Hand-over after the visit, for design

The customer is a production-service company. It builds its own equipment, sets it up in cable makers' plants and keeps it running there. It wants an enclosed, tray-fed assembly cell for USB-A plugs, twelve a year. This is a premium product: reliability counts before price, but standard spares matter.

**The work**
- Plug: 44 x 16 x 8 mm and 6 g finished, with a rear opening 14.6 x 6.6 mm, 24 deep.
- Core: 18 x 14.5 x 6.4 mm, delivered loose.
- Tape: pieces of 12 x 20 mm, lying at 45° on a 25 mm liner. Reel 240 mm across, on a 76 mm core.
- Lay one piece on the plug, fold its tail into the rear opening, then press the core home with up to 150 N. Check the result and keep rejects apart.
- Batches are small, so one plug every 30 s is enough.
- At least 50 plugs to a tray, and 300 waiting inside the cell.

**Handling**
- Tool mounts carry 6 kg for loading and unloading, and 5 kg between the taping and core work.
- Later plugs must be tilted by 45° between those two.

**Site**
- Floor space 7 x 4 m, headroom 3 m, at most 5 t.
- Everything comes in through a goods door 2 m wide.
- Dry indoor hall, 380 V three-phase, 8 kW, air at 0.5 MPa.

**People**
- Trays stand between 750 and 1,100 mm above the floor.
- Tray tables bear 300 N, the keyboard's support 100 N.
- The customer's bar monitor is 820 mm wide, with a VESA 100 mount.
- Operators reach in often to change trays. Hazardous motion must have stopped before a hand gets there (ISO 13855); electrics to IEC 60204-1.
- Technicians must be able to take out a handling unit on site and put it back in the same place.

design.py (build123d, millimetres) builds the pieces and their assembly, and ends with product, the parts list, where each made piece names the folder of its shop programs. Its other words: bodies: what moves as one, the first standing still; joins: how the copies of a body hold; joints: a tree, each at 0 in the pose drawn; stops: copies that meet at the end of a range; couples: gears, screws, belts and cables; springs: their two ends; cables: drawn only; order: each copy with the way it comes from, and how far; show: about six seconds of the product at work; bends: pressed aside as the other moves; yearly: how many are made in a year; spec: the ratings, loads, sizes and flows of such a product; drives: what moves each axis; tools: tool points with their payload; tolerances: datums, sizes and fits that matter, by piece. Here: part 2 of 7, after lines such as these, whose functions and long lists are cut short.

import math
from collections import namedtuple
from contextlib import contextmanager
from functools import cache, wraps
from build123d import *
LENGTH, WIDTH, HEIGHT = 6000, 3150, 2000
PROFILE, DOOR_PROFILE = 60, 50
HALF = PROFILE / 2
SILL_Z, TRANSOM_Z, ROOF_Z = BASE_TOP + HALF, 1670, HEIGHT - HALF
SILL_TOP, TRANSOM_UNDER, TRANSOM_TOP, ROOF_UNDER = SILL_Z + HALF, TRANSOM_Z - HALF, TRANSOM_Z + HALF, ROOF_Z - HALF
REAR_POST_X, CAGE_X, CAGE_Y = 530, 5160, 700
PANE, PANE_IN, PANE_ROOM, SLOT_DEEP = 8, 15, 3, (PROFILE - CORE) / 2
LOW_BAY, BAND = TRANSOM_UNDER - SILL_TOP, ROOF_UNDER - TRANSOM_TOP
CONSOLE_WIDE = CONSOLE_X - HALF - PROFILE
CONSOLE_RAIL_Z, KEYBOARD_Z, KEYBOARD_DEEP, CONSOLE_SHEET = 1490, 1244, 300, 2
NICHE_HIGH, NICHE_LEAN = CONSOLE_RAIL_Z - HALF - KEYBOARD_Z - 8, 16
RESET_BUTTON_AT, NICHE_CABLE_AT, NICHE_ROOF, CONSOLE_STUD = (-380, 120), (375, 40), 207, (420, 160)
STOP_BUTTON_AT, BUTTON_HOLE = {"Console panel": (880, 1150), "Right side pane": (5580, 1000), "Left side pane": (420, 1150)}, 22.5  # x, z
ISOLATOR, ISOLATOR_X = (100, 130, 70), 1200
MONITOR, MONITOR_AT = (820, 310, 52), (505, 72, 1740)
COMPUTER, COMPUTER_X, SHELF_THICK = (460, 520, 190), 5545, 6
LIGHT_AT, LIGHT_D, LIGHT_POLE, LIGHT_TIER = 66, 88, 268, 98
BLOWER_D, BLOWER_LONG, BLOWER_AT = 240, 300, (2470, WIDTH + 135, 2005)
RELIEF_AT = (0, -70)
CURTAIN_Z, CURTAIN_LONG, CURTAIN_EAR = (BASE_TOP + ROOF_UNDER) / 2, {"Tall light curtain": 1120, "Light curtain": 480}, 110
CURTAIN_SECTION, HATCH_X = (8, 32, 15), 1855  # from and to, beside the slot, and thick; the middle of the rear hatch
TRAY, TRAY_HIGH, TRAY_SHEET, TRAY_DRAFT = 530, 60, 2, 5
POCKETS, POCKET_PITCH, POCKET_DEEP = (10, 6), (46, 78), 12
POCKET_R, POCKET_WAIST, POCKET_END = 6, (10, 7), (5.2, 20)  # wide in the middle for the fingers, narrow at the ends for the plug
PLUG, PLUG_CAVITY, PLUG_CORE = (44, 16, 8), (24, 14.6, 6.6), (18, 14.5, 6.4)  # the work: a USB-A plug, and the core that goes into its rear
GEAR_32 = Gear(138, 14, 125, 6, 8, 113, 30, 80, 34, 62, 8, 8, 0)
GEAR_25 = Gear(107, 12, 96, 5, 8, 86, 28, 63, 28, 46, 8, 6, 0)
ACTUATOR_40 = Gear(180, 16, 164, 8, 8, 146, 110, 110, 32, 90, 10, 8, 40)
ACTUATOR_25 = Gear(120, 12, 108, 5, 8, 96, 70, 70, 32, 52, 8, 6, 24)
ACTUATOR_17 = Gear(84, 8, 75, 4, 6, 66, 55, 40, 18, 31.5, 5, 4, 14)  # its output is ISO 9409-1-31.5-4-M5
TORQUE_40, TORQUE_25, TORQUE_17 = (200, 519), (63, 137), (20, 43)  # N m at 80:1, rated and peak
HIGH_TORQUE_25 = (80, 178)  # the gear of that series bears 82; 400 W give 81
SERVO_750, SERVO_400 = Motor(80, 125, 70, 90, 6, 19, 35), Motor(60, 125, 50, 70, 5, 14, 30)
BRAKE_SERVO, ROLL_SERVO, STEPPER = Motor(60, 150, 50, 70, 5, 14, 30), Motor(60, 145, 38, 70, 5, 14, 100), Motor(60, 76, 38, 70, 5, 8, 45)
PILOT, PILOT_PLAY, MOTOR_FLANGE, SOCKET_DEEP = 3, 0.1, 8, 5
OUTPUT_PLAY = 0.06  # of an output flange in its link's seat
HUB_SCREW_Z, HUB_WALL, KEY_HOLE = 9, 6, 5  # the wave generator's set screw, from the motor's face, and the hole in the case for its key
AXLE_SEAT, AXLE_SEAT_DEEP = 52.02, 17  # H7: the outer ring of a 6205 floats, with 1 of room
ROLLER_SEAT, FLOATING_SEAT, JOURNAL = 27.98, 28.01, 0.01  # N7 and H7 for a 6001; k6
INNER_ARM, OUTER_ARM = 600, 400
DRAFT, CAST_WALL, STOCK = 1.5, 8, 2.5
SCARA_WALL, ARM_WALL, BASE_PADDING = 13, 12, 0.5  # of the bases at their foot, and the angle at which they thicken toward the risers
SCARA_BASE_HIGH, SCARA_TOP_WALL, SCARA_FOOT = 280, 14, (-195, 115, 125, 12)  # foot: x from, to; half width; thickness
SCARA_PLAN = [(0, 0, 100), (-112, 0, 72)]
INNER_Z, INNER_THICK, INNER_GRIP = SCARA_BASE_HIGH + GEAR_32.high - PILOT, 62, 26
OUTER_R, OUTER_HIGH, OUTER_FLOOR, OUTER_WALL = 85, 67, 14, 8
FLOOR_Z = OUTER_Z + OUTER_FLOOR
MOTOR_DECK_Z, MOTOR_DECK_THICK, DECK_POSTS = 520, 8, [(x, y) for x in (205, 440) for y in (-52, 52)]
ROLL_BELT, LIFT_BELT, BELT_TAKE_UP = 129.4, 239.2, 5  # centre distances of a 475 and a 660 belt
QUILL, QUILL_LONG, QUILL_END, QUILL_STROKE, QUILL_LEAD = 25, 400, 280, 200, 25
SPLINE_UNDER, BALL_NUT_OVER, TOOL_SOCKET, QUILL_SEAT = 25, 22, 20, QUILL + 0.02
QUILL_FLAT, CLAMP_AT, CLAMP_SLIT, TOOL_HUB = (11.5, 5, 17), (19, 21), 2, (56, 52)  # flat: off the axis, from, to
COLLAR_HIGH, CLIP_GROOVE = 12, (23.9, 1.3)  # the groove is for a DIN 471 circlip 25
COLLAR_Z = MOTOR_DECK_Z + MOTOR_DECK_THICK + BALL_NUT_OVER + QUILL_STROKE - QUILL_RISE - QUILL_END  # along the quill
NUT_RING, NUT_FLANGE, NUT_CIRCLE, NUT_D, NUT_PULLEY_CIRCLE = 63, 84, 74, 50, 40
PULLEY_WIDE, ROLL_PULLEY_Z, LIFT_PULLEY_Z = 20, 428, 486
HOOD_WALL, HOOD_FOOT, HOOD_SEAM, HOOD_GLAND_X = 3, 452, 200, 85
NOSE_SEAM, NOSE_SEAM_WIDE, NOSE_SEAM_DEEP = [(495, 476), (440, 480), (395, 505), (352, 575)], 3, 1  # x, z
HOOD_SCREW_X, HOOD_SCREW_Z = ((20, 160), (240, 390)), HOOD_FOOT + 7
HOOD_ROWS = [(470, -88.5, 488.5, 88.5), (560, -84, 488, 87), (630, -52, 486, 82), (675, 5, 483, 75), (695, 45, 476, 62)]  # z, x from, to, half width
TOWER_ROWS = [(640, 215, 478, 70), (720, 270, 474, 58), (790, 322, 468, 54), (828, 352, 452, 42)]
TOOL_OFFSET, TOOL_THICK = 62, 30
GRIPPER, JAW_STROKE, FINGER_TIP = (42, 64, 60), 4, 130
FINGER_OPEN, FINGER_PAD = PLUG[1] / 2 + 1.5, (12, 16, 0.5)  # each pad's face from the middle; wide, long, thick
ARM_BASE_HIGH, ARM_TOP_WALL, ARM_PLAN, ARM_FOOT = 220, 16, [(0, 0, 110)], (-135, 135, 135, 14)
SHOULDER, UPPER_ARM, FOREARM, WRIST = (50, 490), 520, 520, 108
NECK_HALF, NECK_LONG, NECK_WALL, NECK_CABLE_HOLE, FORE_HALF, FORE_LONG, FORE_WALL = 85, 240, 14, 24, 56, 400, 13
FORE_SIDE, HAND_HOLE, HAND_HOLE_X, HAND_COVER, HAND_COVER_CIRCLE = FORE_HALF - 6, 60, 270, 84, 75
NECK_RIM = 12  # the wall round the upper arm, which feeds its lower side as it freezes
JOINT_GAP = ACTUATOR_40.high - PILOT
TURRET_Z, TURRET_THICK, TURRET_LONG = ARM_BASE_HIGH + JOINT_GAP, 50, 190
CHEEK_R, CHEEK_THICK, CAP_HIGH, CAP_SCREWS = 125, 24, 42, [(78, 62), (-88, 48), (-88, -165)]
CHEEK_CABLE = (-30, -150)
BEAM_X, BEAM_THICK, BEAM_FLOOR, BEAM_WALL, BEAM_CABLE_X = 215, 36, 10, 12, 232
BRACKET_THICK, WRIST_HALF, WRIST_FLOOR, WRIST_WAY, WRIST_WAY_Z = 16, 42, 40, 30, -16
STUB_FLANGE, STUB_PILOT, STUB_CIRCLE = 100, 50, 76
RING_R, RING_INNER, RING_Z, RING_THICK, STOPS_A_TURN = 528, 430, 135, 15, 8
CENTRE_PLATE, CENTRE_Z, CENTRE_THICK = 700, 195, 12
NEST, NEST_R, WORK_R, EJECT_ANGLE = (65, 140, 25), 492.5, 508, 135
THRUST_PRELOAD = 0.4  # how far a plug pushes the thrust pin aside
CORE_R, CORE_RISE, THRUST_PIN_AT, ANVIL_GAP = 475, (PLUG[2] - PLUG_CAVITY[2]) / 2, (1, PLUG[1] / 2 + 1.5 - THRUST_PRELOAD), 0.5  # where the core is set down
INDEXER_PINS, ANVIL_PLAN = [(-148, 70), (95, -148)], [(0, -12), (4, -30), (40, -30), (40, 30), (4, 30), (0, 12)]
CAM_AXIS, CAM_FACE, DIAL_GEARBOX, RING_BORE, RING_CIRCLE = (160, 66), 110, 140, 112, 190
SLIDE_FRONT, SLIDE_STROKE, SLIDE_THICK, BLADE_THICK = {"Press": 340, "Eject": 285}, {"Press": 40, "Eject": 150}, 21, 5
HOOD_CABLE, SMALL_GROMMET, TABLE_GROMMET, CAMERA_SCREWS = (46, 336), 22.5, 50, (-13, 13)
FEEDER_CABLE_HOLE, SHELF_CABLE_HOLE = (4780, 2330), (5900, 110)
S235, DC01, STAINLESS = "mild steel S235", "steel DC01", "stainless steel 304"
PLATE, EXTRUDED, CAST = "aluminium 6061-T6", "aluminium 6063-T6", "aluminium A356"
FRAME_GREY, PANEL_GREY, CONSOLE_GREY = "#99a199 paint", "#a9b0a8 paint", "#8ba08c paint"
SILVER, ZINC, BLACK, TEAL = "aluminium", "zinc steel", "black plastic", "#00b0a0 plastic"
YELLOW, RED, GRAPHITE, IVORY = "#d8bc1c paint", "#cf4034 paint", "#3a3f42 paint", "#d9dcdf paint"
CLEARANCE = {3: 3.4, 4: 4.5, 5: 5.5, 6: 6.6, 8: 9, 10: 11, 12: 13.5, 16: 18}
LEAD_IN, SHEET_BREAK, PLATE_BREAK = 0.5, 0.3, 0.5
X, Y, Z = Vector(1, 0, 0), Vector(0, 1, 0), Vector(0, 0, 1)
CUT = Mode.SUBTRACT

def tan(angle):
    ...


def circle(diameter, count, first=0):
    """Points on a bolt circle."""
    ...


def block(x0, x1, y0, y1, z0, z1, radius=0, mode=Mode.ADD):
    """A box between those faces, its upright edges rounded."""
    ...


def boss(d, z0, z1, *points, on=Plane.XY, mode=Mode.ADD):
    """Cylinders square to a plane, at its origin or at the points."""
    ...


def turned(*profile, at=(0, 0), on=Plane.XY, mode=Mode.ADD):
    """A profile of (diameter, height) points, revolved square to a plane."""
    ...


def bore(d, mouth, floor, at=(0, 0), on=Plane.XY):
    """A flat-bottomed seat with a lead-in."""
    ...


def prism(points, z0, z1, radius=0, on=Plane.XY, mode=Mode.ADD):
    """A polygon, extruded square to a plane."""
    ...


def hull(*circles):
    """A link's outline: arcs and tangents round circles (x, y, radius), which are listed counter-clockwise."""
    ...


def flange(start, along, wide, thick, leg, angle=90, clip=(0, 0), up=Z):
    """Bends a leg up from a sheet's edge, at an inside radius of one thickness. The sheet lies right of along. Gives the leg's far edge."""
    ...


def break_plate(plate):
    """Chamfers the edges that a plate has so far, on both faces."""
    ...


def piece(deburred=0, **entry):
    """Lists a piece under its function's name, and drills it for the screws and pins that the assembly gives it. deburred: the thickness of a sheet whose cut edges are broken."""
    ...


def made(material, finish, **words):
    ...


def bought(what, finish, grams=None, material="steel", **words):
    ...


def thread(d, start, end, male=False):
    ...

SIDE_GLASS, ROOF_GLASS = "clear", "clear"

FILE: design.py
@made(DC01, CONSOLE_GREY, deburred=CONSOLE_SHEET)
def make_keyboard_tray():
    t, w, lean = CONSOLE_SHEET, CONSOLE_WIDE / 2 - 2 * CONSOLE_SHEET, NICHE_HIGH * tan(NICHE_LEAN)
    with BuildPart() as p:
        block(-w, w, 2, KEYBOARD_DEEP, 0, t)
        flange((-w, 2, 0), Y, KEYBOARD_DEEP - 2, t, NICHE_HIGH, clip=(0, lean))
        flange((w, KEYBOARD_DEEP, 0), -Y, KEYBOARD_DEEP - 2, t, NICHE_HIGH, clip=(lean, 0))
    return p.part


@made(DC01, CONSOLE_GREY, deburred=CONSOLE_SHEET)
def make_keyboard_back():
    w = CONSOLE_WIDE / 2 - CONSOLE_SHEET
    with BuildPart() as p:
        block(-w, w, 0, NICHE_HIGH, 0, CONSOLE_SHEET)
        flange((-w, NICHE_HIGH, 0), X, 2 * w, CONSOLE_SHEET, NICHE_ROOF, 90 - NICHE_LEAN)  # the niche's roof
        boss(BUTTON_HOLE, 0, CONSOLE_SHEET, RESET_BUTTON_AT, mode=CUT)
        boss(SMALL_GROMMET, 0, CONSOLE_SHEET, NICHE_CABLE_AT, mode=CUT)
    return p.part


def push_button(wall, *head):
    """Its contact block lies behind a wall whose back is z = 0."""
    with BuildPart() as p:
        turned((0, -40), (20, -40), (20, -12), (22, -12), (22, wall), *[(d, wall + z) for d, z in head])
    return p.part


@bought("emergency stop button 22, mushroom 40, two NC contacts", "red plastic", 70, "PA6", threads=[thread(22, (0, 0, 0), (0, 0, -12), True)])
def make_stop_button():
    return push_button(PANE, (30, 0), (30, 12), (20, 12), (20, 18), (40, 18), (40, 26), (30, 32), (0, 33))


@bought("push button 22, flush, blue, one NO contact", "#1038b0 plastic", 40, "PA6", threads=[thread(22, (0, 0, 0), (0, 0, -12), True)])
def make_reset_button():
    return push_button(CONSOLE_SHEET, (30, 0), (30, 10), (24, 11), (0, 11))


@bought("enclosed isolator switch, 4 poles, 380 V 32 A, IP65, padlockable handle, with two cable glands", "#d8bc1c plastic", 520, "PC")
def make_mains_isolator():
    x, (_, high, deep) = ISOLATOR[0] / 2, ISOLATOR
    with BuildPart() as p:
        block(-x, x, 25 - high, 25, 0, deep, 8)
        block(-x - 20, x + 20, -10, 10, 0, 4, 4)
        boss(64, deep, deep + 8, (0, 25 - high / 2))
        block(-7, 7, -5 - high / 2, 55 - high / 2, deep + 8, deep + 28, 4)
        boss(8, -7, 7, (25 - high / 2, deep + 18), on=Plane.YZ, mode=CUT)  # for the padlock
        boss(28, high - 25, high, (-24, deep / 2), (24, deep / 2), on=Plane.XZ)
    return p.part


@bought("ring nut M22 x 1", BLACK, 4, "PA6", threads=[thread(22, (0, 0, 0), (0, 0, -6))])
def make_button_nut():
    with BuildPart() as p:
        turned((22, 0), (30, 0), (30, -6), (22, -6))
    return p.part


@bought("industrial keyboard, USB", "#35322f plastic", 1500, "ABS")
def make_keyboard():
    with BuildPart() as p:
        block(-320, 320, -105, 105, 0, 18, 10)
        with BuildSketch(Plane.XY.offset(18)):
            with GridLocations(32, 32, 19, 6):
                Rectangle(26, 26)
        extrude(amount=7)
    return p.part


@bought("mouse, USB", "#35322f plastic", 120, "ABS")
def make_mouse():
    with BuildPart() as p:
        for z, wide, long in ((0, 80, 145), (22, 78, 138), (42, 52, 95), (48, 20, 40)):
            with BuildSketch(Plane.XY.offset(z)):
                Ellipse(wide / 2, long / 2)
        loft()
    return p.part


@made(DC01, CONSOLE_GREY, deburred=CONSOLE_SHEET)
def make_monitor_plate():
    t, w, h = CONSOLE_SHEET, CONSOLE_WIDE / 2 - 2 * CONSOLE_SHEET, (ROOF_UNDER - CONSOLE_RAIL_Z - HALF) / 2 - 4
    with BuildPart() as p:
        block(-w, w, -h, h, 0, t)
        for side in (-1, 1):
            flange((side * w, side * h, 0), -Y * side, 2 * h, t, MONITOR_AT[1] - 6)
        boss(40, 0, t, (0, -110), mode=CUT)  # for the monitor's leads
    return p.part


@bought("bar monitor 34 inch, VESA 100, 24 V 45 W", "#62b0a0 plastic", 6500, "ABS")
def make_monitor():
    w, h, deep = MONITOR[0] / 2, MONITOR[1] / 2, MONITOR[2]
    with BuildPart() as p:
        block(-w, w, -h, h, 0, deep, 4)
        block(12 - w, w - 12, 12 - h, h - 12, deep - 2, deep, mode=CUT)
    return p.part


@made(PLATE, IVORY)
def make_computer_shelf():
    with BuildPart() as p:
        block(CAGE_X - 20, LENGTH - 10, PROFILE + 2, CAGE_Y - HALF - 2, 0, SHELF_THICK, 4)
        break_plate(p)
        boss(TABLE_GROMMET, 0, SHELF_THICK, SHELF_CABLE_HOLE, mode=CUT)
    return p.part


@made("PC", SIDE_GLASS)
def make_computer_guard():
    """It closes the gaps round the computer, whose front shows in its window; x and y count from the middle of the bay"""
    x, y, w = (LENGTH - HALF - CAGE_X) / 2 + 15, BAND / 2 + 10, COMPUTER[0] / 2 + 2
    middle, low = COMPUTER_X - (LENGTH - HALF + CAGE_X) / 2, SHELF_THICK - BAND / 2 - 2
    with BuildPart() as p:
        block(-x, x, -y, y, 0, PANE, 6)
        block(middle - w, middle + w, low, low + COMPUTER[2] + 4, 0, PANE, 4, CUT)
        with BuildSketch():
            with Locations(*[((side * (x - 45 + w) + middle) / 2, 0) for side in (-1, 1)]), GridLocations(1, 16, 1, 10):
                SlotOverall(90, 6)
        extrude(amount=PANE, mode=CUT)
    return p.part


@bought("vision computer, 230 V 300 W", TEAL, 11000, "steel")
def make_vision_computer():
    w, deep, high = COMPUTER[0] / 2, COMPUTER[1], COMPUTER[2]
    with BuildPart() as p:
        block(-w, w, 0, deep, 0, high, 4)
        block(40 - w, 170 - w, deep, deep + 70, high - 70, high, 4)
    return p.part


STACK_LIGHT = "LED stack light 90, three tiers with buzzer, 24 V 9 W"


@bought(STACK_LIGHT, SILVER, 350, "aluminium")
def make_stack_light_pole():
    with BuildPart() as p:
        turned((12, 0), (104, 0), (104, 8), (44, 8), (34, 30), (22, 30), (22, LIGHT_POLE - 6), (LIGHT_D, LIGHT_POLE - 6), (LIGHT_D, LIGHT_POLE), (12, LIGHT_POLE))
    return p.part


def lamp(high):
    with BuildPart() as p:
        turned((0, 0), (LIGHT_D, 0), (LIGHT_D, high - 2), (LIGHT_D - 4, high), (0, high))
    return p.part


@bought(STACK_LIGHT, "#1038b0 plastic", 120, "PC")
def make_blue_lamp():
    return lamp(LIGHT_TIER)


@bought(STACK_LIGHT, "#c8c410 plastic", 120, "PC")
def make_yellow_lamp():
    return lamp(LIGHT_TIER)


@bought(STACK_LIGHT, "#c03414 plastic", 120, "PC")
def make_red_lamp():
    return lamp(LIGHT_TIER)


@bought(STACK_LIGHT, "white plastic", 30, "PC")
def make_stack_light_cap():
    return lamp(8)


@bought("side channel vacuum blower, 230 V 200 W, with foot and thermal cut-out", "#b4b6bc paint", 9000, "aluminium",
        threads=[thread(25, (BLOWER_LONG / 2, *RELIEF_AT), (BLOWER_LONG / 2 - 16, *RELIEF_AT))])
def make_vacuum_blower():
    r, half = BLOWER_D, BLOWER_LONG / 2
    with BuildPart() as p:
        turned((0, -half), (r - 24, -half), (r - 10, 8 - half), (r - 10, 20), (r, 24), (r, half - 14), (r - 28, half), (0, half), on=Plane.YZ)
        for y in (-40, 30):
            block(-half, 6 - half, y, y + 14, -45, 45, mode=CUT)  # air slots of the motor's fan
        boss(25, half - 16, half, RELIEF_AT, on=Plane.YZ, mode=CUT)  # second inlet port
        foot = WIDTH - BLOWER_AT[1]
        block(-half + 20, half - 20, foot, foot + 8, -150, -10)
        block(-90, 90, foot, -70, -70, -15)
        block(-half - 40, half + 40, foot, foot + 8, ROOF_Z - BLOWER_AT[2] - 20, ROOF_Z - BLOWER_AT[2] + 20)
    return p.part


@bought("vacuum relief valve with inlet filter, M25 x 1.5, opens at 9 kPa, 40 m3/h", SILVER, 180, "aluminium", threads=[thread(25, (0, 0, 0), (0, 0, -12), True)])
def make_relief_valve():
    """It lets the blower draw its cooling air while the pad is shut or covered"""
    with BuildPart() as p:
        turned((20, -12), (25, -12), (25, 0), (34, 0), (34, 14), (50, 18), (50, 56), (46, 60), (0, 60), (0, 30), (20, 30))
    return p.part


def curtain_ears(name):
    return [side * (CURTAIN_LONG[name] / 2 - CURTAIN_EAR) for side in (-1, 1)]


def light_curtain(name):
    """Its beams leave along +x."""
    near, far, thick = CURTAIN_SECTION
    with BuildPart() as p:
        block(near, far, -CURTAIN_LONG[name] / 2, CURTAIN_LONG[name] / 2, 0, thick)
        for y in curtain_ears(name):
            block(-10, near, y - 10, y + 10, 0, 4)
    return p.part


@bought("safety light curtain type 4, 1120 high without blind ends, resolution 14, 24 V", SILVER, 620, "aluminium")
def make_tall_light_curtain():
    return light_curtain("Tall light curtain")


@bought("safety light curtain type 4, 480 high without blind ends, resolution 14, 24 V", SILVER, 280, "aluminium")
def make_light_curtain():
    return light_curtain("Light curtain")


@made("ABS", "#2f3133 plastic")
def make_tray():
    upper, under = tray_form(TRAY_SHEET), tray_form(0)
    with BuildPart() as p:
        block(-TRAY / 2, TRAY / 2, -TRAY / 2, TRAY / 2, 0, TRAY_SHEET)
        add(upper)
        add(under, mode=CUT)
    return p.part


def tray_form(skin):
    """The tray's underside, which lies on the forming tool, or with skin its upper side."""
    size, top, grow = TRAY - 24 + 2 * skin, TRAY_HIGH - TRAY_SHEET + skin, TRAY_SHEET - skin
    (a, b), (c, d) = POCKET_WAIST, POCKET_END
    outline = hull(*[(s * x, s * y, POCKET_R + grow) for s in (1, -1) for x, y in ((c, -d), (a, -b), (a, b), (c, d))])
    with BuildPart() as hollow:
        extrude(Pos(0, 0, top) * outline, POCKET_DEEP, dir=-Z, taper=TRAY_DRAFT)
        fillet(hollow.edges().group_by(Axis.Z)[0], 2 + grow)
        block(1 - POCKET_PITCH[0] / 2, POCKET_PITCH[0] / 2 - 1, 1 - POCKET_PITCH[1] / 2, POCKET_PITCH[1] / 2 - 1, top, top + 2)
        fillet(hollow.faces().filter_by(Axis.Z).sort_by(Axis.Z)[1].inner_wires()[0].edges(), 2 + skin)
    pocket = hollow.part
    with BuildPart() as p:
        with BuildSketch():
            RectangleRounded(size, size, 14 + skin)
        extrude(amount=top, taper=TRAY_DRAFT)
        fillet(p.edges().group_by(Axis.Z)[-1], 6 + skin)
        with GridLocations(*POCKET_PITCH, *POCKETS):
            add(pocket, mode=CUT)
    return p.part


# ---- Bought drives; each is built on z = 0, the face that it is screwed down on, with its output toward +z
def motor_case(m, nose=PILOT):
    with BuildPart() as p:
        block(-m.side / 2, m.side / 2, -m.side / 2, m.side / 2, -MOTOR_FLANGE, 0, m.side / 10)
        with BuildSketch(Plane.XY.offset(-MOTOR_FLANGE)):
            RegularPolygon(m.side / 2 - 1, 8, major_radius=False, rotation=22.5)
        extrude(amount=28 + MOTOR_FLANGE - m.long)
        boss(m.side - 8, -m.long, 28 - m.long)  # encoder
        block(-11, 11, 0, m.side / 2 + 8, 4 - m.long, 24 - m.long, 2)  # socket
        boss(m.pilot, 0, nose)
        boss(m.side / 2 + 1, 36 - m.long, -14, mode=CUT)
        boss(m.shaft + 0.1, 30 - m.long, nose, mode=CUT)
    return p.part


def motor_rotor(m):
    with BuildPart() as p:
        boss(m.side / 2, 36.1 - m.long, -14.1)
        turned((0, 31 - m.long), (m.shaft, 31 - m.long), (m.shaft, m.reach - LEAD_IN), (m.shaft - 1, m.reach), (0, m.reach))
        block(m.shaft / 2 - 0.5, m.shaft, -m.shaft, m.shaft, max(m.reach - 32, 6), m.reach, mode=CUT)
    return p.part


def gear_case(g, m):
    room = g.output - OUTPUT_PLAY + 0.1
    with BuildPart() as p:
        turned((m.pilot, -g.long), (g.body - 1, -g.long), (g.body - PILOT_PLAY, LEAD_IN - g.long), (g.body - PILOT_PLAY, 0), (g.flange, 0), (g.flange, g.thick), (g.output + 16, g.thick),
               (g.output + 16, g.high - 6), (room, g.high - 6), (room, 12 - g.long), (m.pilot, 12 - g.long))
        boss(KEY_HOLE, 0, g.body / 2, (0, HUB_SCREW_Z - g.long), on=Plane.YZ, mode=CUT)
    return p.part


def gear_output(g):
    """The flexspline's cup, on the inner ring of the crossed roller bearing."""
    d = g.output - OUTPUT_PLAY
    with BuildPart() as p:
        turned((0, g.high), (d - 1, g.high), (d, g.high - LEAD_IN), (d, 12.1 - g.long), (g.output - 4, 12.1 - g.long), (g.output - 4, g.high - 20), (0, g.high - 20))
    return p.part


def wave_generator(g, m):
    """It slides onto the motor's shaft by hand; the flat drives it, and a set screw in its hub holds it."""
    with BuildPart() as p:
        boss(g.output - 4.2, 14 - g.long, 28 - g.long)
        boss(m.shaft + 2 * HUB_WALL, PILOT + 1 - g.long, 14 - g.long)
        bore(m.shaft + 0.02, PILOT + 1 - g.long, 30 - g.long)
        block(m.shaft / 2 - 0.5, m.shaft / 2 + 1, -4, 4, 12 - g.long, 28 - g.long)
    return p.part


def socket_radius(g):
    return g.body / 2 - 9


def actuator_case(g):
    room = g.output - OUTPUT_PLAY + 0.1
    with BuildPart() as p:
        turned((g.hollow + 4.1, -g.long), (g.body - 6, -g.long), (g.body - 2, 2 - g.long), (g.body - 2, -11), (g.body - PILOT_PLAY, -10), (g.body - PILOT_PLAY, 0), (g.flange, 0), (g.flange, g.thick),
               (g.output + 16, g.thick), (g.output + 16, g.high - 6), (room, g.high - 6), (room, g.high - 22.1), (g.hollow + 4.1, g.high - 22.1))
        x, half = -socket_radius(g), round(g.body / 20)
        block(x - half, x + half, -g.body / 6, g.body / 6, -g.long, SOCKET_DEEP - g.long, 2, CUT)  # keyed sockets for 48 V and EtherCAT, in and out
    return p.part


def actuator_output(g):
    d = g.output - OUTPUT_PLAY
    with BuildPart() as p:
        turned((g.hollow, -g.long), (g.hollow + 4, -g.long), (g.hollow + 4, g.high - 22), (d, g.high - 22), (d, g.high - LEAD_IN), (d - 1, g.high),
               (g.hollow + 6, g.high), (g.hollow + 6, g.high - 4), (g.hollow, g.high - 4))
    return p.part


MOTOR_BLACK = "#25272a paint"
SERVO_750_NAME = "AC servo motor 750 W 230 V, 2.4 N m, absolute encoder, shaft oil seal"
SERVO_400_NAME = "AC servo motor 400 W 230 V, 1.3 N m, absolute encoder, shaft oil seal"
BRAKE_SERVO_NAME = "AC servo motor 400 W 230 V, absolute encoder, brake 1.3 N m"
ROLL_SERVO_NAME = "AC servo gearmotor 100 W 230 V, 10:1 planetary head, absolute encoder, brake 0.32 N m"
GEAR_32_NAME = "strain wave reducer size 32, 50:1, with crossed roller bearing and seal"
GEAR_25_NAME = "strain wave reducer size 25, 80:1, with crossed roller bearing and seal"


@bought(SERVO_750_NAME, MOTOR_BLACK, 1800, "aluminium")
def make_swing_motor():
    return motor_case(SERVO_750)


@bought(SERVO_750_NAME, "steel", 700)
def make_swing_rotor():
    return motor_rotor(SERVO_750)


@bought(SERVO_400_NAME, MOTOR_BLACK, 950, "aluminium")
def make_elbow_motor():
    return motor_case(SERVO_400)


@bought(SERVO_400_NAME, "steel", 350)
def make_elbow_rotor():
    return motor_rotor(SERVO_400)


@bought(BRAKE_SERVO_NAME, MOTOR_BLACK, 1350, "aluminium")
def make_lift_motor():
    return motor_case(BRAKE_SERVO)


@bought(BRAKE_SERVO_NAME, "steel", 400)
def make_lift_rotor():
    return motor_rotor(BRAKE_SERVO)


@bought(ROLL_SERVO_NAME, MOTOR_BLACK, 1150, "aluminium")
def make_roll_motor():
    return motor_case(ROLL_SERVO, ROLL_SERVO.reach - 34)


@bought(ROLL_SERVO_NAME, "steel", 250)
def make_roll_motor_shaft():
    return motor_rotor(ROLL_SERVO)


@bought(GEAR_32_NAME, "steel", 2100)
def make_swing_reducer():
    return gear_case(GEAR_32, SERVO_750)


@bought(GEAR_32_NAME, "steel", 850)
def make_swing_flexspline():
    return gear_output(GEAR_32)


@bought(GEAR_32_NAME, "steel", 350)
def make_swing_wave_generator():
    return wave_generator(GEAR_32, SERVO_750)


@bought(GEAR_25_NAME, "steel", 1000)
def make_elbow_reducer():
    return gear_case(GEAR_25, SERVO_400)


@bought(GEAR_25_NAME, "steel", 400)
def make_elbow_flexspline():
    return gear_output(GEAR_25)


@bought(GEAR_25_NAME, "steel", 160)
def make_elbow_wave_generator():
    return wave_generator(GEAR_25, SERVO_400)


# ---- SCARA
def cup_skin(foot, circles, high, stock):
    """A cast base from outside. foot: x from, to, half width, thickness; circles: its plan."""
    outline = hull(*circles)
    with BuildPart() as p:
        with BuildSketch(Plane.XY.offset(-stock)):
            with Locations(((foot[0] + foot[1]) / 2, 0)):
                RectangleRounded(foot[1] - foot[0] + 2 * stock * tan(DRAFT), 2 * foot[2] + 2 * stock * tan(DRAFT), 25)
        extrude(amount=foot[3] + stock, taper=DRAFT)
        extrude(outline, high + stock, taper=DRAFT)
        fillet([e for e in p.edges() if abs(e.center().Z - foot[3]) < 0.1 and abs(e.center().Y) < foot[2] - 10 and foot[0] + 5 < e.center().X < foot[1] - 5
                and e.distance_to(outline.moved(Pos(0, 0, foot[3]))) < 1], 5)
    return p.part


def cup_room(circles, high, wall):
    """Its hollow, which is open below. The wall thickens toward the top, where it is fed."""
    outline = hull(*[(x, y, r - wall) for x, y, r in circles])
    with BuildPart() as p:
        extrude(Pos(0, 0, -STOCK) * outline, high + STOCK, dir=Z, taper=DRAFT + BASE_PADDING)
        fillet(p.edges().group_by(Axis.Z)[-1], 5)
    return p.part


def cast_base(foot, circles, high, wall, top_wall, seat):
    skin, room = cup_skin(foot, circles, high, 0), cup_room(circles, high - top_wall, wall)
    with BuildPart() as p:
        add(skin)
        add(room, mode=CUT)
        bore(seat, high, high - top_wall - 1)
    return p.part


@made(CAST, IVORY)
def make_scara_base():
    return cast_base(SCARA_FOOT, SCARA_PLAN, SCARA_BASE_HIGH, SCARA_WALL, SCARA_TOP_WALL, GEAR_32.body)


INNER_OUTLINE = ((0, 0, 82), (INNER_ARM, 0, 68))


@made(PLATE, IVORY)
def make_inner_arm():
    with BuildPart() as p:
        extrude(hull(*INNER_OUTLINE), INNER_THICK)
        chamfer(p.edges().group_by(Axis.Z)[-1], 3)
        bore(GEAR_32.output, 0, PILOT)
        boss(90, PILOT + INNER_GRIP, INNER_THICK, mode=CUT)
        bore(GEAR_25.output, INNER_THICK, INNER_THICK - PILOT, (INNER_ARM, 0))
        boss(76, 0, INNER_THICK - PILOT - INNER_GRIP, (INNER_ARM, 0), mode=CUT)
        block(95, 310, -62, 62, 0, INNER_THICK - 8, 16, CUT)
        block(322, 525, -57, 57, 0, INNER_THICK - 8, 16, CUT)
    return p.part


@made("aluminium 5052-H32", IVORY)
def make_inner_arm_cap():
    with BuildPart() as p:
        boss(130, 0, 2)
    return p.part


@made("aluminium 5052-H32", IVORY)
def make_inner_arm_cover():
    with BuildPart() as p:
        extrude(hull((165, 0, 77), (INNER_ARM, 0, 67)), 2)
        block(84, 165, -77, 77, 0, 2, 8)
    return p.part


@made(PLATE, GRAPHITE)
def make_outer_arm():
    with BuildPart() as p:
        extrude(hull((0, 0, OUTER_R), (OUTER_ARM, 0, OUTER_R)), OUTER_HIGH)
        chamfer(p.edges().group_by(Axis.Z)[0], 3)
        extrude(Pos(0, 0, OUTER_FLOOR) * hull((0, 0, OUTER_R - OUTER_WALL), (OUTER_ARM, 0, OUTER_R - OUTER_WALL)), OUTER_HIGH, mode=CUT)
        bore(GEAR_25.body, 0, OUTER_FLOOR)
        bore(NUT_RING, OUTER_FLOOR, 0, (OUTER_ARM, 0))
    return p.part


@bought("stop bolt M10 with a PU buffer sleeve 18 x 22", "black rubber", 30, threads=[thread(10, (0, 0, 0), (0, 0, -13), True)])
def make_stop_buffer():
    with BuildPart() as p:
        turned((0, -13), (9, -13), (10, -12.5), (10, 0), (18, 0), (18, 21), (16, 22), (0, 22))
        prism(circle(9.2, 6), 16, 22, mode=CUT)
    return p.part


@made(PLATE, SILVER)
def make_deck_post():
    with BuildPart() as p:
        high = MOTOR_DECK_Z - FLOOR_Z
        turned((0, 0), (15, 0), (16, 0.5), (16, high - 0.5), (15, high), (0, high))
    return p.part


@made(PLATE, SILVER)
def make_motor_deck():
    with BuildPart() as p:
        block(122, 453, -64, 64, 0, MOTOR_DECK_THICK, 13)
        bore(NUT_RING, MOTOR_DECK_THICK, 0, (OUTER_ARM, 0))
        with BuildSketch():  # each motor slides, to tension its belt
            for m, centres in ((ROLL_SERVO, ROLL_BELT), (BRAKE_SERVO, LIFT_BELT)):
                with Locations((OUTER_ARM - centres, 0)):
                    SlotCenterToCenter(BELT_TAKE_UP, m.pilot + 0.2)
                    with Locations(*circle(m.circle, 4, 45)):
                        SlotCenterToCenter(BELT_TAKE_UP, CLEARANCE[m.screw] + 0.1)
        extrude(amount=MOTOR_DECK_THICK, mode=CUT)
    return p.part


BALL_SCREW, SPLINE = "ball screw spline 25 x 25, hollow, with rotary nut on angular contact bearings", "rotary ball spline nut 25 on angular contact bearings"


@bought(BALL_SCREW, "steel", 1050, "bearing steel 100Cr6")
def make_quill():
    with BuildPart() as p:
        turned((14, 0), (QUILL - 1, 0), (QUILL, 0.5), (QUILL, QUILL_LONG - 0.5), (QUILL - 1, QUILL_LONG), (14, QUILL_LONG))
        boss(4, 0, QUILL_LONG, (0, QUILL / 2), (0, -QUILL / 2), mode=CUT)
        block(-QUILL, -QUILL_FLAT[0], -QUILL, QUILL, *QUILL_FLAT[1:], mode=CUT)
        (d, wide), z = CLIP_GROOVE, COLLAR_Z + COLLAR_HIGH
        turned((d, z), (QUILL + 1, z), (QUILL + 1, z + wide), (d, z + wide), mode=CUT)
    return p.part


@bought("circlip DIN 471, 25 x 1.2", "blackened steel", 2, "spring steel", flexible=True)
def make_quill_circlip():
    with BuildPart() as p:
        turned((CLIP_GROOVE[0], 0), (30, 0), (30, 1.2), (CLIP_GROOVE[0], 1.2))
        block(0, 16, -1.5, 1.5, 0, 1.2, mode=CUT)
    return p.part


def nut_ring(long):
    with BuildPart() as p:
        turned((NUT_D + 0.1, -long), (NUT_RING - 1, -long), (NUT_RING, 0.5 - long), (NUT_RING, 0), (NUT_FLANGE, 0), (NUT_FLANGE, 7), (NUT_D + 0.1, 7),
               (NUT_D + 0.1, -3), (NUT_D + 6.1, -3), (NUT_D + 6.1, -11), (NUT_D + 0.1, -11))
    return p.part


def nut_sleeve(low, high):
    with BuildPart() as p:
        boss(NUT_D, low, high)
        boss(NUT_D + 6, -10.95, -3.05)
        boss(QUILL + 0.06, low, high, mode=CUT)
    return p.part


@bought(SPLINE, "steel", 330)
def make_spline_bearing():
    return nut_ring(24)


@bought(SPLINE, "steel", 320)
def make_spline_nut():
    body = nut_sleeve(-SPLINE_UNDER, ROLL_PULLEY_Z - FLOOR_Z)
    with BuildPart() as p:
        add(body)
        boss(3.94, -SPLINE_UNDER, ROLL_PULLEY_Z - FLOOR_Z, (0, QUILL / 2), (0, -QUILL / 2))  # the rows of balls
    return p.part


@bought(BALL_SCREW, "steel", 290)
def make_ball_nut_bearing():
    return nut_ring(16)


@bought(BALL_SCREW, "steel", 340)
def make_ball_nut():
    return nut_sleeve(LIFT_PULLEY_Z + PULLEY_WIDE - MOTOR_DECK_Z - MOTOR_DECK_THICK, BALL_NUT_OVER)


def pulley_radius(teeth):
    """Over the teeth of an HTD 5M pulley."""
    return round(teeth * 5 / (2 * math.pi) - 0.57, 2)

def pulley(teeth, hole, upper_flange=True):
    d = 2 * pulley_radius(teeth)
    top = [(d, PULLEY_WIDE - 1.5), (d + 6, PULLEY_WIDE - 1.5), (d + 6, PULLEY_WIDE)] if upper_flange else [(d, PULLEY_WIDE - 1), (d - 2, PULLEY_WIDE)]
    with BuildPart() as p:
        turned((hole, 0), (d + 6, 0), (d + 6, 1.5), (d, 1.5), *top, (hole, PULLEY_WIDE))
    return p.part


@bought("HTD 5M timing pulley, 60 teeth, one flange", SILVER, 260, "aluminium")
def make_roll_pulley():
    return pulley(60, 28, False)


@bought("HTD 5M timing pulley, 48 teeth, one flange", SILVER, 170, "aluminium")
def make_lift_pulley():
    return pulley(48, 28, False)


@bought("HTD 5M timing pulley, 24 teeth, bore 14", SILVER, 60, "aluminium")
def make_motor_pulley():
    body = pulley(24, SERVO_400.shaft)
    with BuildPart() as p:
        add(body)
        turned((SERVO_400.shaft, PULLEY_WIDE), (28, PULLEY_WIDE), (28, PULLEY_WIDE + 12), (SERVO_400.shaft, PULLEY_WIDE + 12))
    return p.part


def band(r0, r1, centres, thick, wide):
    with BuildPart() as p:
        extrude(hull((0, 0, r0 + thick), (centres, 0, r1 + thick)), wide / 2, both=True)
        extrude(hull((0, 0, r0), (centres, 0, r1)), wide, both=True, mode=CUT)
    return p.part


@bought("timing belt HTD 475-5M-15", "black rubber", 28, "rubber")
def make_roll_belt():
    return band(pulley_radius(24), pulley_radius(60), ROLL_BELT, 1.7, 15)


@bought("timing belt HTD 660-5M-15", "black rubber", 40, "rubber")
def make_lift_belt():
    return band(pulley_radius(24), pulley_radius(48), LIFT_BELT, 1.7, 15)


@made(PLATE, SILVER)
def make_quill_collar():
    z = COLLAR_HIGH
    with BuildPart() as p:
        turned((QUILL + 1, 0), (44, 0), (45, 0.5), (45, z - 0.5), (44, z), (QUILL + 1, z), (QUILL, z - 0.5), (QUILL, 0.5))
    return p.part


def hood_loft(rows, wall):
    with BuildPart() as p:
        for k, (z, x0, x1, half) in enumerate(rows):
            with BuildSketch(Plane.XY.offset(z - wall * (k == len(rows) - 1))):
                with Locations(((x0 + x1) / 2, 0)):
                    SlotOverall(x1 - x0 - 2.8 * wall * (k > 0) - 2 * wall * (k == 0), 2 * (half - wall))
        loft()
    return p.part


def hood_skin(wall):
    """The solid that lies so far inside the hoods' outer face."""
    z, x0, x1, half = HOOD_ROWS[0]
    lofts = [hood_loft(HOOD_ROWS, wall), hood_loft(TOWER_ROWS, wall)]
    with BuildPart() as p:
        add(lofts)
        extrude(Pos(0, 0, z) * hull((x0 + half, 0, half - wall), (x1 - half, 0, half - wall)), HOOD_FOOT - z - wall, dir=Z)
    return p.part


@cache
def hood_shell():
    """Both hoods as one."""
    outside, inside = hood_skin(0), hood_skin(HOOD_WALL)
    with BuildPart() as p:
        add(outside)
        add(inside, mode=CUT)
        for side in (-1, 1):  # pads under the screws
            boss(11, side * OUTER_R, side * (OUTER_R + 1), *[(x, HOOD_SCREW_Z) for xs in HOOD_SCREW_X for x in xs], on=Plane.XZ)
    return p.part


@made("PA12", GRAPHITE)
def make_rear_hood():
    body, top = hood_shell(), HOOD_ROWS[-1][0]
    with BuildPart() as p:
        add(body)
        split(bisect_by=Plane.YZ.offset(HOOD_SEAM - 0.2), keep=Keep.BOTTOM)
        boss(40, top - 4, top + 1, (HOOD_GLAND_X, 0))
        boss(25.5, top - 4, top + 1, (HOOD_GLAND_X, 0), mode=CUT)
    return p.part


@made("PA12", "#2c4a33 paint")
def make_front_hood():
    body, under = hood_shell(), hood_loft(HOOD_ROWS, NOSE_SEAM_DEEP)
    with BuildPart() as seam:
        prism(NOSE_SEAM + [(x + NOSE_SEAM_WIDE / 2, z + NOSE_SEAM_WIDE) for x, z in NOSE_SEAM[::-1]], -100, 100, on=Plane.XZ)
        add(under, mode=CUT)
    with BuildPart() as p:
        add(body)
        split(bisect_by=Plane.YZ.offset(HOOD_SEAM + 0.2))
        add(seam.part, mode=CUT)
    return p.part


@bought("conduit gland M25 x 1.5", BLACK, 30, "PA6", threads=[thread(25, (0, 0, 0), (0, 0, -11), True)])
def make_conduit_gland():
    with BuildPart() as p:
        turned((17, -11), (25, -11), (25, 0), (30, 0), (30, 26), (24, 34), (17, 34))
        with BuildSketch():
            RegularPolygon(16.5, 6, major_radius=False)
            Circle(10, mode=CUT)
        extrude(amount=7)
    return p.part


@bought("gland lock nut M25 x 1.5", BLACK, 4, "PA6", threads=[thread(25, (0, 0, 0), (0, 0, 5))])
def make_gland_nut():
    with BuildPart() as p:
        with BuildSketch():
            RegularPolygon(16, 6, major_radius=False)
            Circle(12.5, mode=CUT)
        extrude(amount=5)
    return p.part


@bought("harness connector block with keyed plugs, 24 poles, 10 A", "dark grey plastic", 90, "PA6")
def make_connector_block():
    with BuildPart() as p:
        block(-14, 14, -46, 46, 0, 4, 3)
        block(-14, 14, -32, 32, 4, 30, 2)
    return p.part


def tool_plate_blank():
    x, y = TOOL_HUB[0] / 2, TOOL_HUB[1] / 2
    with BuildPart() as p:
        block(-TOOL_OFFSET - 23, TOOL_OFFSET + 23, -y, y, 0, TOOL_THICK, 8)
        for side in (-1, 1):
            block(*sorted((side * x, side * 100)), -y, y, 12, TOOL_THICK, mode=CUT)
        bore(QUILL_SEAT, TOOL_THICK, TOOL_THICK - TOOL_SOCKET)
        boss(14, 0, TOOL_THICK, mode=CUT)
    return p.part


@made(PLATE, SILVER)
def make_scara_tool_plate():
    """A slit hub clamps it on the quill; a set screw in the quill's flat clocks it and keeps it from dropping."""
    body = tool_plate_blank()
    with BuildPart() as p:
        add(body)
        block(-CLAMP_SLIT / 2, CLAMP_SLIT / 2, 0, TOOL_HUB[1] / 2, 0, TOOL_THICK, mode=CUT)
    return p.part


GRIPPER_NAME = "rack and pinion gripper cylinder, parallel, single-acting (a spring opens it), bore 25, 0.5 MPa"


@bought(GRIPPER_NAME, SILVER, 330, "aluminium")
def make_gripper_body():
    x, y, z = GRIPPER[0] / 2, GRIPPER[1] / 2, GRIPPER[2]
    with BuildPart() as p:
        block(-x, x, -y, y, -z, 0, 4)
        block(-9.03, 9.03, 4 - y, y - 4, 3.97 - z, 12.03 - z, mode=CUT)
        block(-6.03, 6.03, 4 - y, y - 4, -z, 4 - z, mode=CUT)
    return p.part


@bought(GRIPPER_NAME, "steel", 35)
def make_gripper_jaw():
    z = GRIPPER[2]
    with BuildPart() as p:
        block(-9, 9, 12, 28 - 0.03, 4 - z, 12 - z)
        block(0.2, 9, -3, 12, 4 - z, 12 - z)  # its rack
        block(-6, 6, 14, 24, -z - 20, 4 - z)
    return p.part


@made("aluminium 7075-T6", SILVER)
def make_gripper_finger():
    """Drawn lying on its side: x across the gripper, y down from its mounting face."""
    z, tip, back = GRIPPER[2], FINGER_OPEN + FINGER_PAD[2], FINGER_OPEN + 3
    with BuildPart() as p:
        with BuildSketch(Plane.XY.offset(-6)) as side:
            Polygon((24, z + 2), (31, z + 2), (31, z + 28), (back, FINGER_TIP - 18), (back, FINGER_TIP), (tip, FINGER_TIP), (tip, FINGER_TIP - 26), (24, z + 24), align=None)
            fillet([v for v in side.vertices() if z + 10 < v.Y < FINGER_TIP - 10], 8)
        extrude(amount=12, dir=Z)
    return p.part


@made("rubber NBR", "black rubber")
def make_finger_pad():
    """It gives the finger its grip, and keeps it from marking the plug"""
    wide, long, thick = FINGER_PAD
    with BuildPart() as p:
        block(-wide / 2, wide / 2, 0, long, 0, thick, 1)
    return p.part


@bought("machine vision camera 5 MP with lens and ring light, GigE, PoE 6 W", "#33363a paint", 260, "aluminium")
def make_camera():
    with BuildPart() as p:
        block(-22, 22, -22, 22, -48, 0, 4)
        turned((0, -48), (30, -48), (30, -72), (44, -72), (44, -84), (26, -84), (24, -79), (0, -79))
    return p.part


# ---- Six-axis arm
def actuator_name(size, rated, peak, watts, brake):
    return f"hollow shaft servo actuator {peak} N m peak, {rated} N m rated, strain wave size {size}, 80:1, {watts} W 48 V, with driver and STO, absolute encoder, brake {brake} N m and crossed roller bearing"


LARGE_ACTUATOR, MIDDLE_ACTUATOR, SMALL_ACTUATOR = actuator_name("40 in oil", *TORQUE_40, 1000, 4), actuator_name("25, high-torque series", *HIGH_TORQUE_25, 400, 1.3), actuator_name(17, *TORQUE_17, 100, 0.4)


@bought(LARGE_ACTUATOR, MOTOR_BLACK, 7200)
def make_large_actuator():
    return actuator_case(ACTUATOR_40)


@bought(LARGE_ACTUATOR, "steel", 1700)
def make_large_actuator_output():
    return actuator_output(ACTUATOR_40)


@bought(MIDDLE_ACTUATOR, MOTOR_BLACK, 2300)
def make_middle_actuator():
    return actuator_case(ACTUATOR_25)


@bought(MIDDLE_ACTUATOR, "steel", 600)
def make_middle_actuator_output():
    return actuator_output(ACTUATOR_25)


@bought(SMALL_ACTUATOR, MOTOR_BLACK, 780)
def make_small_actuator():
    return actuator_case(ACTUATOR_17)


@bought(SMALL_ACTUATOR, "steel", 190)
def make_small_actuator_output():
    return actuator_output(ACTUATOR_17)


@made(CAST, "#8f8ca3 paint")
def make_arm_base():
    return cast_base(ARM_FOOT, ARM_PLAN, ARM_BASE_HIGH, ARM_WALL, ARM_TOP_WALL, ACTUATOR_40.body)


@made(PLATE, RED)
def make_turret():
    with BuildPart() as p:
        block(-TURRET_LONG / 2, TURRET_LONG / 2, -NECK_HALF - JOINT_GAP, NECK_HALF + JOINT_GAP, 0, TURRET_THICK, 4)
        block(-80, 80, -80, 80, PILOT + 21, TURRET_THICK, 30, CUT)
        bore(ACTUATOR_40.output, 0, PILOT)
        boss(ACTUATOR_40.hollow, 0, TURRET_THICK, mode=CUT)
    return p.part


def cheek_outline(less=0):
    x, y = -SHOULDER[0], TURRET_Z - SHOULDER[1] + 30
    return hull((0, 0, CHEEK_R - less), (x - TURRET_LONG / 2 + 30, y, 30 - less), (x + TURRET_LONG / 2 - 30, y, 30 - less))


@made(PLATE, RED)
def make_drive_cheek():
    with BuildPart() as p:
        extrude(cheek_outline(), CHEEK_THICK)
        bore(ACTUATOR_40.output, 0, PILOT)
        boss(ACTUATOR_40.hollow, 0, CHEEK_THICK, (0, 0), CHEEK_CABLE, mode=CUT)
    return p.part


def bearing_seat(inward):
    """For a 6205, in the face z = 0."""
    bore(AXLE_SEAT, 0, AXLE_SEAT_DEEP * inward)
    boss(45, 0, BEAM_THICK * inward, mode=CUT)


@made(PLATE, RED)
def make_idle_cheek():
    with BuildPart() as p:
        extrude(cheek_outline(), -CHEEK_THICK)
        bearing_seat(-1)
    return p.part


def shoulder_cap():
    with BuildPart() as p:
        for less, mode in ((0, Mode.ADD), (HOOD_WALL, CUT)):
            with BuildPart(mode=mode) as skin:
                extrude(cheek_outline(less), CAP_HIGH - less, taper=6)
                fillet(skin.edges().group_by(Axis.Z)[-1], 16 - less)
        boss(14, 0, CAP_HIGH - 1, *CAP_SCREWS)
    return p.part


@made("PA12", RED)
def make_drive_cap():
    return shoulder_cap()


@made("PA12", RED)
def make_idle_cap():
    body = shoulder_cap()
    with BuildPart() as p:
        add(mirror(body, Plane.XY, mode=Mode.PRIVATE))
    return p.part


def drafted(outline, half, edge):
    """An outline drawn both ways from the parting z = 0, with its far edges rounded."""
    with BuildPart() as p:
        extrude(outline, half, taper=DRAFT)
        fillet(p.edges().group_by(Axis.Z)[-1], edge)
        mirror(about=Plane.XY)
    return p.part


def neck_skin():
    return drafted(hull((0, 0, 105), (NECK_LONG, 0, 64)), NECK_HALF + STOCK, 12)


def neck_room():
    return drafted(hull((0, 0, 105 - NECK_RIM), (NECK_LONG, 0, 64 - NECK_RIM)), NECK_HALF - NECK_WALL, 5)


@made(CAST, YELLOW)
def make_upper_arm():
    skin, room = neck_skin(), neck_room()
    with BuildPart() as p:
        add(skin)
        add(room, mode=CUT)
        block(-200, 400, -200, 200, -NECK_HALF, NECK_HALF, mode=Mode.INTERSECT)
        bore(ACTUATOR_40.body, NECK_HALF, 0)
        bore(STUB_PILOT, -NECK_HALF, 0)
        boss(NECK_CABLE_HOLE, 0, NECK_HALF, (BEAM_CABLE_X, 0), mode=CUT)
    return p.part


def beam_outline(less=0):
    return hull((BEAM_X, 0, 60 - less), (UPPER_ARM, 0, 70 - less))


@made(PLATE, YELLOW)
def make_drive_beam():
    with BuildPart() as p:
        extrude(beam_outline(), BEAM_THICK)
        chamfer(p.edges().group_by(Axis.Z)[-1], 2)
        extrude(Pos(0, 0, BEAM_FLOOR + PILOT) * beam_outline(BEAM_WALL), BEAM_THICK, mode=CUT)
        bore(ACTUATOR_25.output, 0, PILOT, (UPPER_ARM, 0))
        boss(ACTUATOR_25.hollow, 0, BEAM_THICK, (BEAM_CABLE_X, 0), (UPPER_ARM, 0), mode=CUT)
    return p.part


@made(PLATE, YELLOW)
def make_idle_beam():
    with BuildPart() as p:
        extrude(beam_outline(), -BEAM_THICK)
        chamfer(p.edges().group_by(Axis.Z)[0], 2)
        extrude(Pos(0, 0, -BEAM_FLOOR - PILOT) * hull((BEAM_X, 0, 60 - BEAM_WALL), (UPPER_ARM - 95, 0, 66 - BEAM_WALL)), -BEAM_THICK, mode=CUT)
        bore(AXLE_SEAT, 0, -AXLE_SEAT_DEEP, (UPPER_ARM, 0))
        boss(45, 0, -BEAM_THICK, (UPPER_ARM, 0), mode=CUT)
    return p.part


@made("aluminium 5052-H32", YELLOW)
def make_beam_cover():
    with BuildPart() as p:
        extrude(beam_outline(2), 2)
    return p.part


@made("aluminium 7075-T6", SILVER)
def make_stub_axle():
    with BuildPart() as p:
        turned((0, -4), (STUB_PILOT - 1, -4), (STUB_PILOT, -3.5), (STUB_PILOT, 0), (STUB_FLANGE, 0), (STUB_FLANGE, JOINT_GAP - 4), (STUB_FLANGE - 2, JOINT_GAP - 3),
               (31, JOINT_GAP - 3), (31, JOINT_GAP + 1), (25 + JOURNAL, JOINT_GAP + 1), (25 + JOURNAL, JOINT_GAP + 15.5), (24, JOINT_GAP + 16), (0, JOINT_GAP + 16))
    return p.part


def bearing_ring(inner, outer, wide):
    with BuildPart() as p:
        turned((inner, 0), (outer, 0), (outer, wide), (inner, wide))
    return p.part


@piece(bought="BEARING 6205")
def make_axle_bearing_inner():
    return bearing_ring(25, 33.6, 15)


@piece(bought="BEARING 6205")
def make_axle_bearing_outer():
    return bearing_ring(33.7, 52, 15)


def forearm_skin():
    body = drafted(hull((0, 0, 76), (FORE_LONG + 60, 0, 47)), FORE_SIDE, 14)
    with BuildPart() as p:
        add(body)
        turned((0, -FORE_HALF - STOCK), (126, -FORE_HALF - STOCK), (134, 0), (126, FORE_HALF + STOCK), (0, FORE_HALF + STOCK))
        fillet([e for e in p.edges().filter_by(GeomType.CIRCLE) if abs(abs(e.center().Z) - FORE_SIDE) < 0.01 and e.radius < 66 and e.center().X < 70], 2.5)
        end, lean = FORE_LONG + STOCK + 1.5, 80 * tan(DRAFT)
        prism([(end, 0), (end - lean, 80), (600, 80), (600, -80), (end - lean, -80)], -100, 100, on=Plane.XZ, mode=CUT)
    return p.part


def forearm_room():
    body = drafted(hull((0, 0, 76 - CAST_WALL), (FORE_LONG + 60, 0, 47 - CAST_WALL)), FORE_HALF - FORE_WALL, 7)
    with BuildPart() as p:
        add(body)
        split(bisect_by=Plane.YZ.offset(FORE_LONG - FORE_WALL), keep=Keep.BOTTOM)
        fillet(p.faces().sort_by(Axis.X)[-1].edges(), 2.5)
    return p.part


@made(CAST, YELLOW)
def make_forearm():
    skin, room = forearm_skin(), forearm_room()
    with BuildPart() as p:
        add(skin)
        add(room, mode=CUT)
        block(-200, FORE_LONG, -200, 200, -FORE_HALF, FORE_HALF, mode=Mode.INTERSECT)
        bore(ACTUATOR_25.body, FORE_HALF, 0)
        bore(STUB_PILOT, -FORE_HALF, 0)
        bore(ACTUATOR_17.body, FORE_LONG, FORE_LONG - FORE_WALL - 1, on=Plane.YZ)
        boss(HAND_HOLE, -FORE_HALF, 0, (HAND_HOLE_X, 0), mode=CUT)
    return p.part


@made("aluminium 5052-H32", YELLOW)
def make_hand_hole_cover():
    """Over the plugs of the wrist's actuators"""
    with BuildPart() as p:
        boss(HAND_COVER, 0, 2)
    return p.part


BRACKET_X, BRACKET_Z = FORE_LONG + ACTUATOR_17.high - PILOT, WRIST_HALF + ACTUATOR_17.high - PILOT
BRACKET_CABLE_X = FOREARM - 58


@made(PLATE, YELLOW)
def make_wrist_bracket():
    inner = BRACKET_X + BRACKET_THICK
    with BuildPart() as p:
        with BuildSketch(Plane.XZ) as side:
            Polygon((BRACKET_X, -36), (inner, -36), (inner, BRACKET_Z), (FOREARM + 32, BRACKET_Z), (FOREARM + 32, BRACKET_Z + BRACKET_THICK), (BRACKET_X, BRACKET_Z + BRACKET_THICK), align=None)
            fillet([v for v in side.vertices() if (v.X, v.Y) == (inner, BRACKET_Z)], 12)
            fillet(side.vertices().group_by(Axis.Y)[-1], 8)
        extrude(amount=32, both=True)
        bore(ACTUATOR_17.output, BRACKET_X, BRACKET_X + PILOT, on=Plane.YZ)
        boss(ACTUATOR_17.hollow, BRACKET_X, inner, on=Plane.YZ, mode=CUT)
        bore(ACTUATOR_17.output, BRACKET_Z, BRACKET_Z + PILOT, (FOREARM, 0))
        boss(ACTUATOR_17.hollow, BRACKET_Z, BRACKET_Z + BRACKET_THICK, (FOREARM, 0), (BRACKET_CABLE_X, 0), mode=CUT)
    return p.part


@made(PLATE, YELLOW)
def make_wrist_body():
    with BuildPart() as p:
        extrude(hull((0, 0, 43), (WRIST - 4, -39, 4), (WRIST - 4, 39, 4)), WRIST_HALF, both=True)
        bore(ACTUATOR_17.body, WRIST_HALF, -WRIST_HALF)
        bore(ACTUATOR_17.body, WRIST, WRIST_FLOOR, on=Plane.YZ)
        boss(WRIST_WAY, 20, WRIST_FLOOR, (0, WRIST_WAY_Z), on=Plane.YZ, mode=CUT)  # cable way
    return p.part


@made(PLATE, SILVER)
def make_arm_tool_plate():
    with BuildPart() as p:
        block(-28, TOOL_OFFSET + 23, -28, 28, -12, PILOT, 10)
        bore(ACTUATOR_17.output, PILOT, 0)  # ISO 9409-1-31.5-4-M5
        boss(ACTUATOR_17.hollow, -12, 0, mode=CUT)
    return p.part


# ---- Dials: indexer
INDEXER, DIAL_MOTOR = "indexing gearbox 8:1 (globoidal cam reducer), 8 stops, fixed centre post, with cycle switch", "worm gear motor 0.4 kW 380 V, 20:1, hollow shaft, with brake"
CAMSHAFT = Plane((0, *CAM_AXIS), Y, X)


@bought(INDEXER, "#8d949a paint", 44000, "cast iron")
def make_indexer():
    with BuildPart() as p:
        block(-160, 160, -160, 160, 0, 18, 30)
        boss(280, 18, 112)
        block(-CAM_FACE, CAM_FACE, 80, CAM_AXIS[0] + 58, 0, 118, 10)
        boss(240.2, 40, 120, mode=CUT)
        boss(100, 18, CENTRE_Z)
        boss(44, 0, CENTRE_Z, mode=CUT)
        boss(26, -60, 60, (0, CENTRE_Z - 20), on=Plane.XZ, mode=CUT)  # the slides' tubes leave the post here
        boss(80.4, -41, 41, on=CAMSHAFT, mode=CUT)
        boss(25.1, -CAM_FACE + 10, CAM_FACE, on=CAMSHAFT, mode=CUT)
        block(-CAM_FACE - 24, -CAM_FACE, CAM_AXIS[0] - 18, CAM_AXIS[0] + 18, 40, 95, 3)  # cycle switch
        (x0, y0), (x1, y1) = INDEXER_PINS
        with BuildSketch():  # the second dowel's slot points at the first
            with Locations((x1, y1)):
                SlotOverall(10, 8, rotation=math.degrees(math.atan2(y1 - y0, x1 - x0)))
        extrude(amount=18, mode=CUT)
    return p.part


@bought(INDEXER, "steel", 12000)
def make_indexer_turret():
    with BuildPart() as p:
        turned((100.1, 40.1), (240, 40.1), (240, RING_Z - 1), (238, RING_Z), (RING_BORE - 0.5, RING_Z), (RING_BORE - 0.5, RING_Z + 9), (RING_BORE - 2.5, RING_Z + 10), (100.1, RING_Z + 10))
    return p.part


@bought(INDEXER, "steel", 3500)
def make_indexer_cam():
    with BuildPart() as p:
        boss(79.9, -40.9, 40.9, on=CAMSHAFT)
        boss(25, -CAM_FACE + 11, CAM_FACE + 100, on=CAMSHAFT)
        block(CAM_FACE + 10, CAM_FACE + 100, CAM_AXIS[0] - 4, CAM_AXIS[0] + 4, CAM_AXIS[1], CAM_AXIS[1] + 15.5)  # DIN 6885 key 8 x 7
    return p.part


@bought(DIAL_MOTOR, "#4d6a8a paint", 10500, "aluminium")
def make_dial_motor():
    x, y, z = CAM_FACE + 95, *CAM_AXIS
    with BuildPart() as p:
        block(CAM_FACE, CAM_FACE + DIAL_GEARBOX, y - 55, y + 55, z - 46, z + 54, 6)
        turned((0, 55 - y), (108, 55 - y), (108, 95), (96, 110), (0, 110), on=Plane((x, 0, z + 8), X, -Y))
        block(x + 40, x + 85, -20, 60, z - 30, z + 38, 4)  # terminal box
        boss(45.1, CAM_FACE, CAM_FACE + DIAL_GEARBOX - 10, on=CAMSHAFT, mode=CUT)
    return p.part


@bought(DIAL_MOTOR, "steel", 900)
def make_dial_motor_shaft():
    with BuildPart() as p:
        boss(45, CAM_FACE + 2, CAM_FACE + DIAL_GEARBOX - 10.1, on=CAMSHAFT)
        boss(25, CAM_FACE, CAM_FACE + 110, on=CAMSHAFT, mode=CUT)
        block(CAM_FACE, CAM_FACE + 110, CAM_AXIS[0] - 4, CAM_AXIS[0] + 4, CAM_AXIS[1], CAM_AXIS[1] + 15.8, mode=CUT)
    return p.part


@made(PLATE, SILVER)
def make_dial_ring():
    with BuildPart() as p:
        with BuildSketch():
            Circle(RING_R)
            Circle(RING_BORE / 2, mode=CUT)
            with BuildSketch(mode=CUT) as windows:
                Circle(RING_INNER)
                Circle(150, mode=CUT)
                with PolarLocations(0, STOPS_A_TURN // 2, angular_range=180):
                    Rectangle(2 * RING_R, 50, mode=CUT)
                fillet(windows.vertices(), 20)
        extrude(amount=RING_THICK)
    return p.part


def centre_plate():
    with BuildPart() as p:
        boss(CENTRE_PLATE, 0, CENTRE_THICK)
    return p.part


@made(PLATE, "#d5dae0 paint")
def make_left_centre_plate():
    return centre_plate()


@made(PLATE, "#d5dae0 paint")
def make_right_centre_plate():
    return centre_plate()


@made(PLATE, SILVER)
def make_nest():
    """The plug lies against a shoulder and, pressed by the thrust pin, against the -y wall. Behind it a channel lines the core up with its cavity."""
    x, y, z = NEST[0] / 2, NEST[1] / 2, NEST[2]
    plug, core, floor, half = WORK_R - NEST_R, CORE_R - NEST_R, z - PLUG[2], PLUG_CORE[1] / 2 + 0.1
    with BuildPart() as p:
        block(-x, x, -y, y, 0, z, 8)
        block(plug - PLUG[0] / 2 - 0.2, x + 4, -PLUG[1] / 2, PLUG[1] / 2 + 0.4, floor, z, 2, CUT)
        block(-x, 0, -half, half, floor + CORE_RISE, z, mode=CUT)
        block(plug - 10, plug + 10, -17, 17, floor, z, 4, CUT)  # room for the fingers
        block(core - 11, core + 5, -17, 17, floor + CORE_RISE, z, 4, CUT)
        block(THRUST_PIN_AT[0] - 4.5, plug, 0, THRUST_PIN_AT[1] + 4.5, floor, z, 3, CUT)
    return p.part


@bought("side thrust pin 6 x 7, pin 3, spring 10 N, press-in", "steel", 1)
def make_thrust_pin():
    with BuildPart() as p:
        turned((0, -7), (5.4, -7), (6.03, -6.5), (6.03, 0), (0, 0))
        turned((0, 0), (2, 0), (2, 1.5), (3, 2), (3, 3), (1, 6), (0, 6), at=(0, THRUST_PRELOAD))
    return p.part


@bought("USB-A plug, the work", "white plastic", 4, "PVC", prop=True)
def make_usb_plug():
    x, y, z = PLUG[0] / 2, PLUG[1] / 2, PLUG[2]
    with BuildPart() as p:
        block(-x, x - 13, -y, y, 0, z, 2)
        block(x - 13, x, -6, 6, z / 2 - 2.25, z / 2 + 2.25)  # USB type A shell, 12 x 4.5
        block(x - 9, x, -5.7, 5.7, z / 2 - 0.1, z / 2 + 1.95, mode=CUT)
        block(-x, PLUG_CAVITY[0] - x, -PLUG_CAVITY[1] / 2, PLUG_CAVITY[1] / 2, (z - PLUG_CAVITY[2]) / 2, (z + PLUG_CAVITY[2]) / 2, mode=CUT)
    return p.part


@bought("contact core of the plug, the work", BLACK, 2, "PBT-GF30", prop=True)
def make_plug_core():
    x, y, z = PLUG_CORE[0] / 2, PLUG_CORE[1] / 2, PLUG_CORE[2]
    with BuildPart() as p:
        block(-x, x, -y, y, 0, z)
        chamfer(p.faces().sort_by(Axis.X)[-1].edges(), 0.8)
    return p.part


def twin_rod_name(stroke):
    return f"twin rod air cylinder, bore 16, stroke {stroke}, 0.5 MPa, with reed switches"


SLIDE_RODS = Plane((0, 0, -SLIDE_THICK / 2), Y, X)


def twin_rod_body(stroke):
    with BuildPart() as p:
        block(-stroke - 50, 0, -28, 28, -SLIDE_THICK, 0, 2)
        boss(16.1, -stroke - 42, -25.9, (-12, 0), (12, 0), on=SLIDE_RODS, mode=CUT)
        boss(8.06, -26, 0, (-12, 0), (12, 0), on=SLIDE_RODS, mode=CUT)
    return p.part


def twin_rods(stroke):
    with BuildPart() as p:
        block(0, 12, -27, 27, -SLIDE_THICK, -1)
        boss(8, -stroke - 34, 0, (-12, 0), (12, 0), on=SLIDE_RODS)
        boss(16, -stroke - 41, -stroke - 26, (-12, 0), (12, 0), on=SLIDE_RODS)
    return p.part
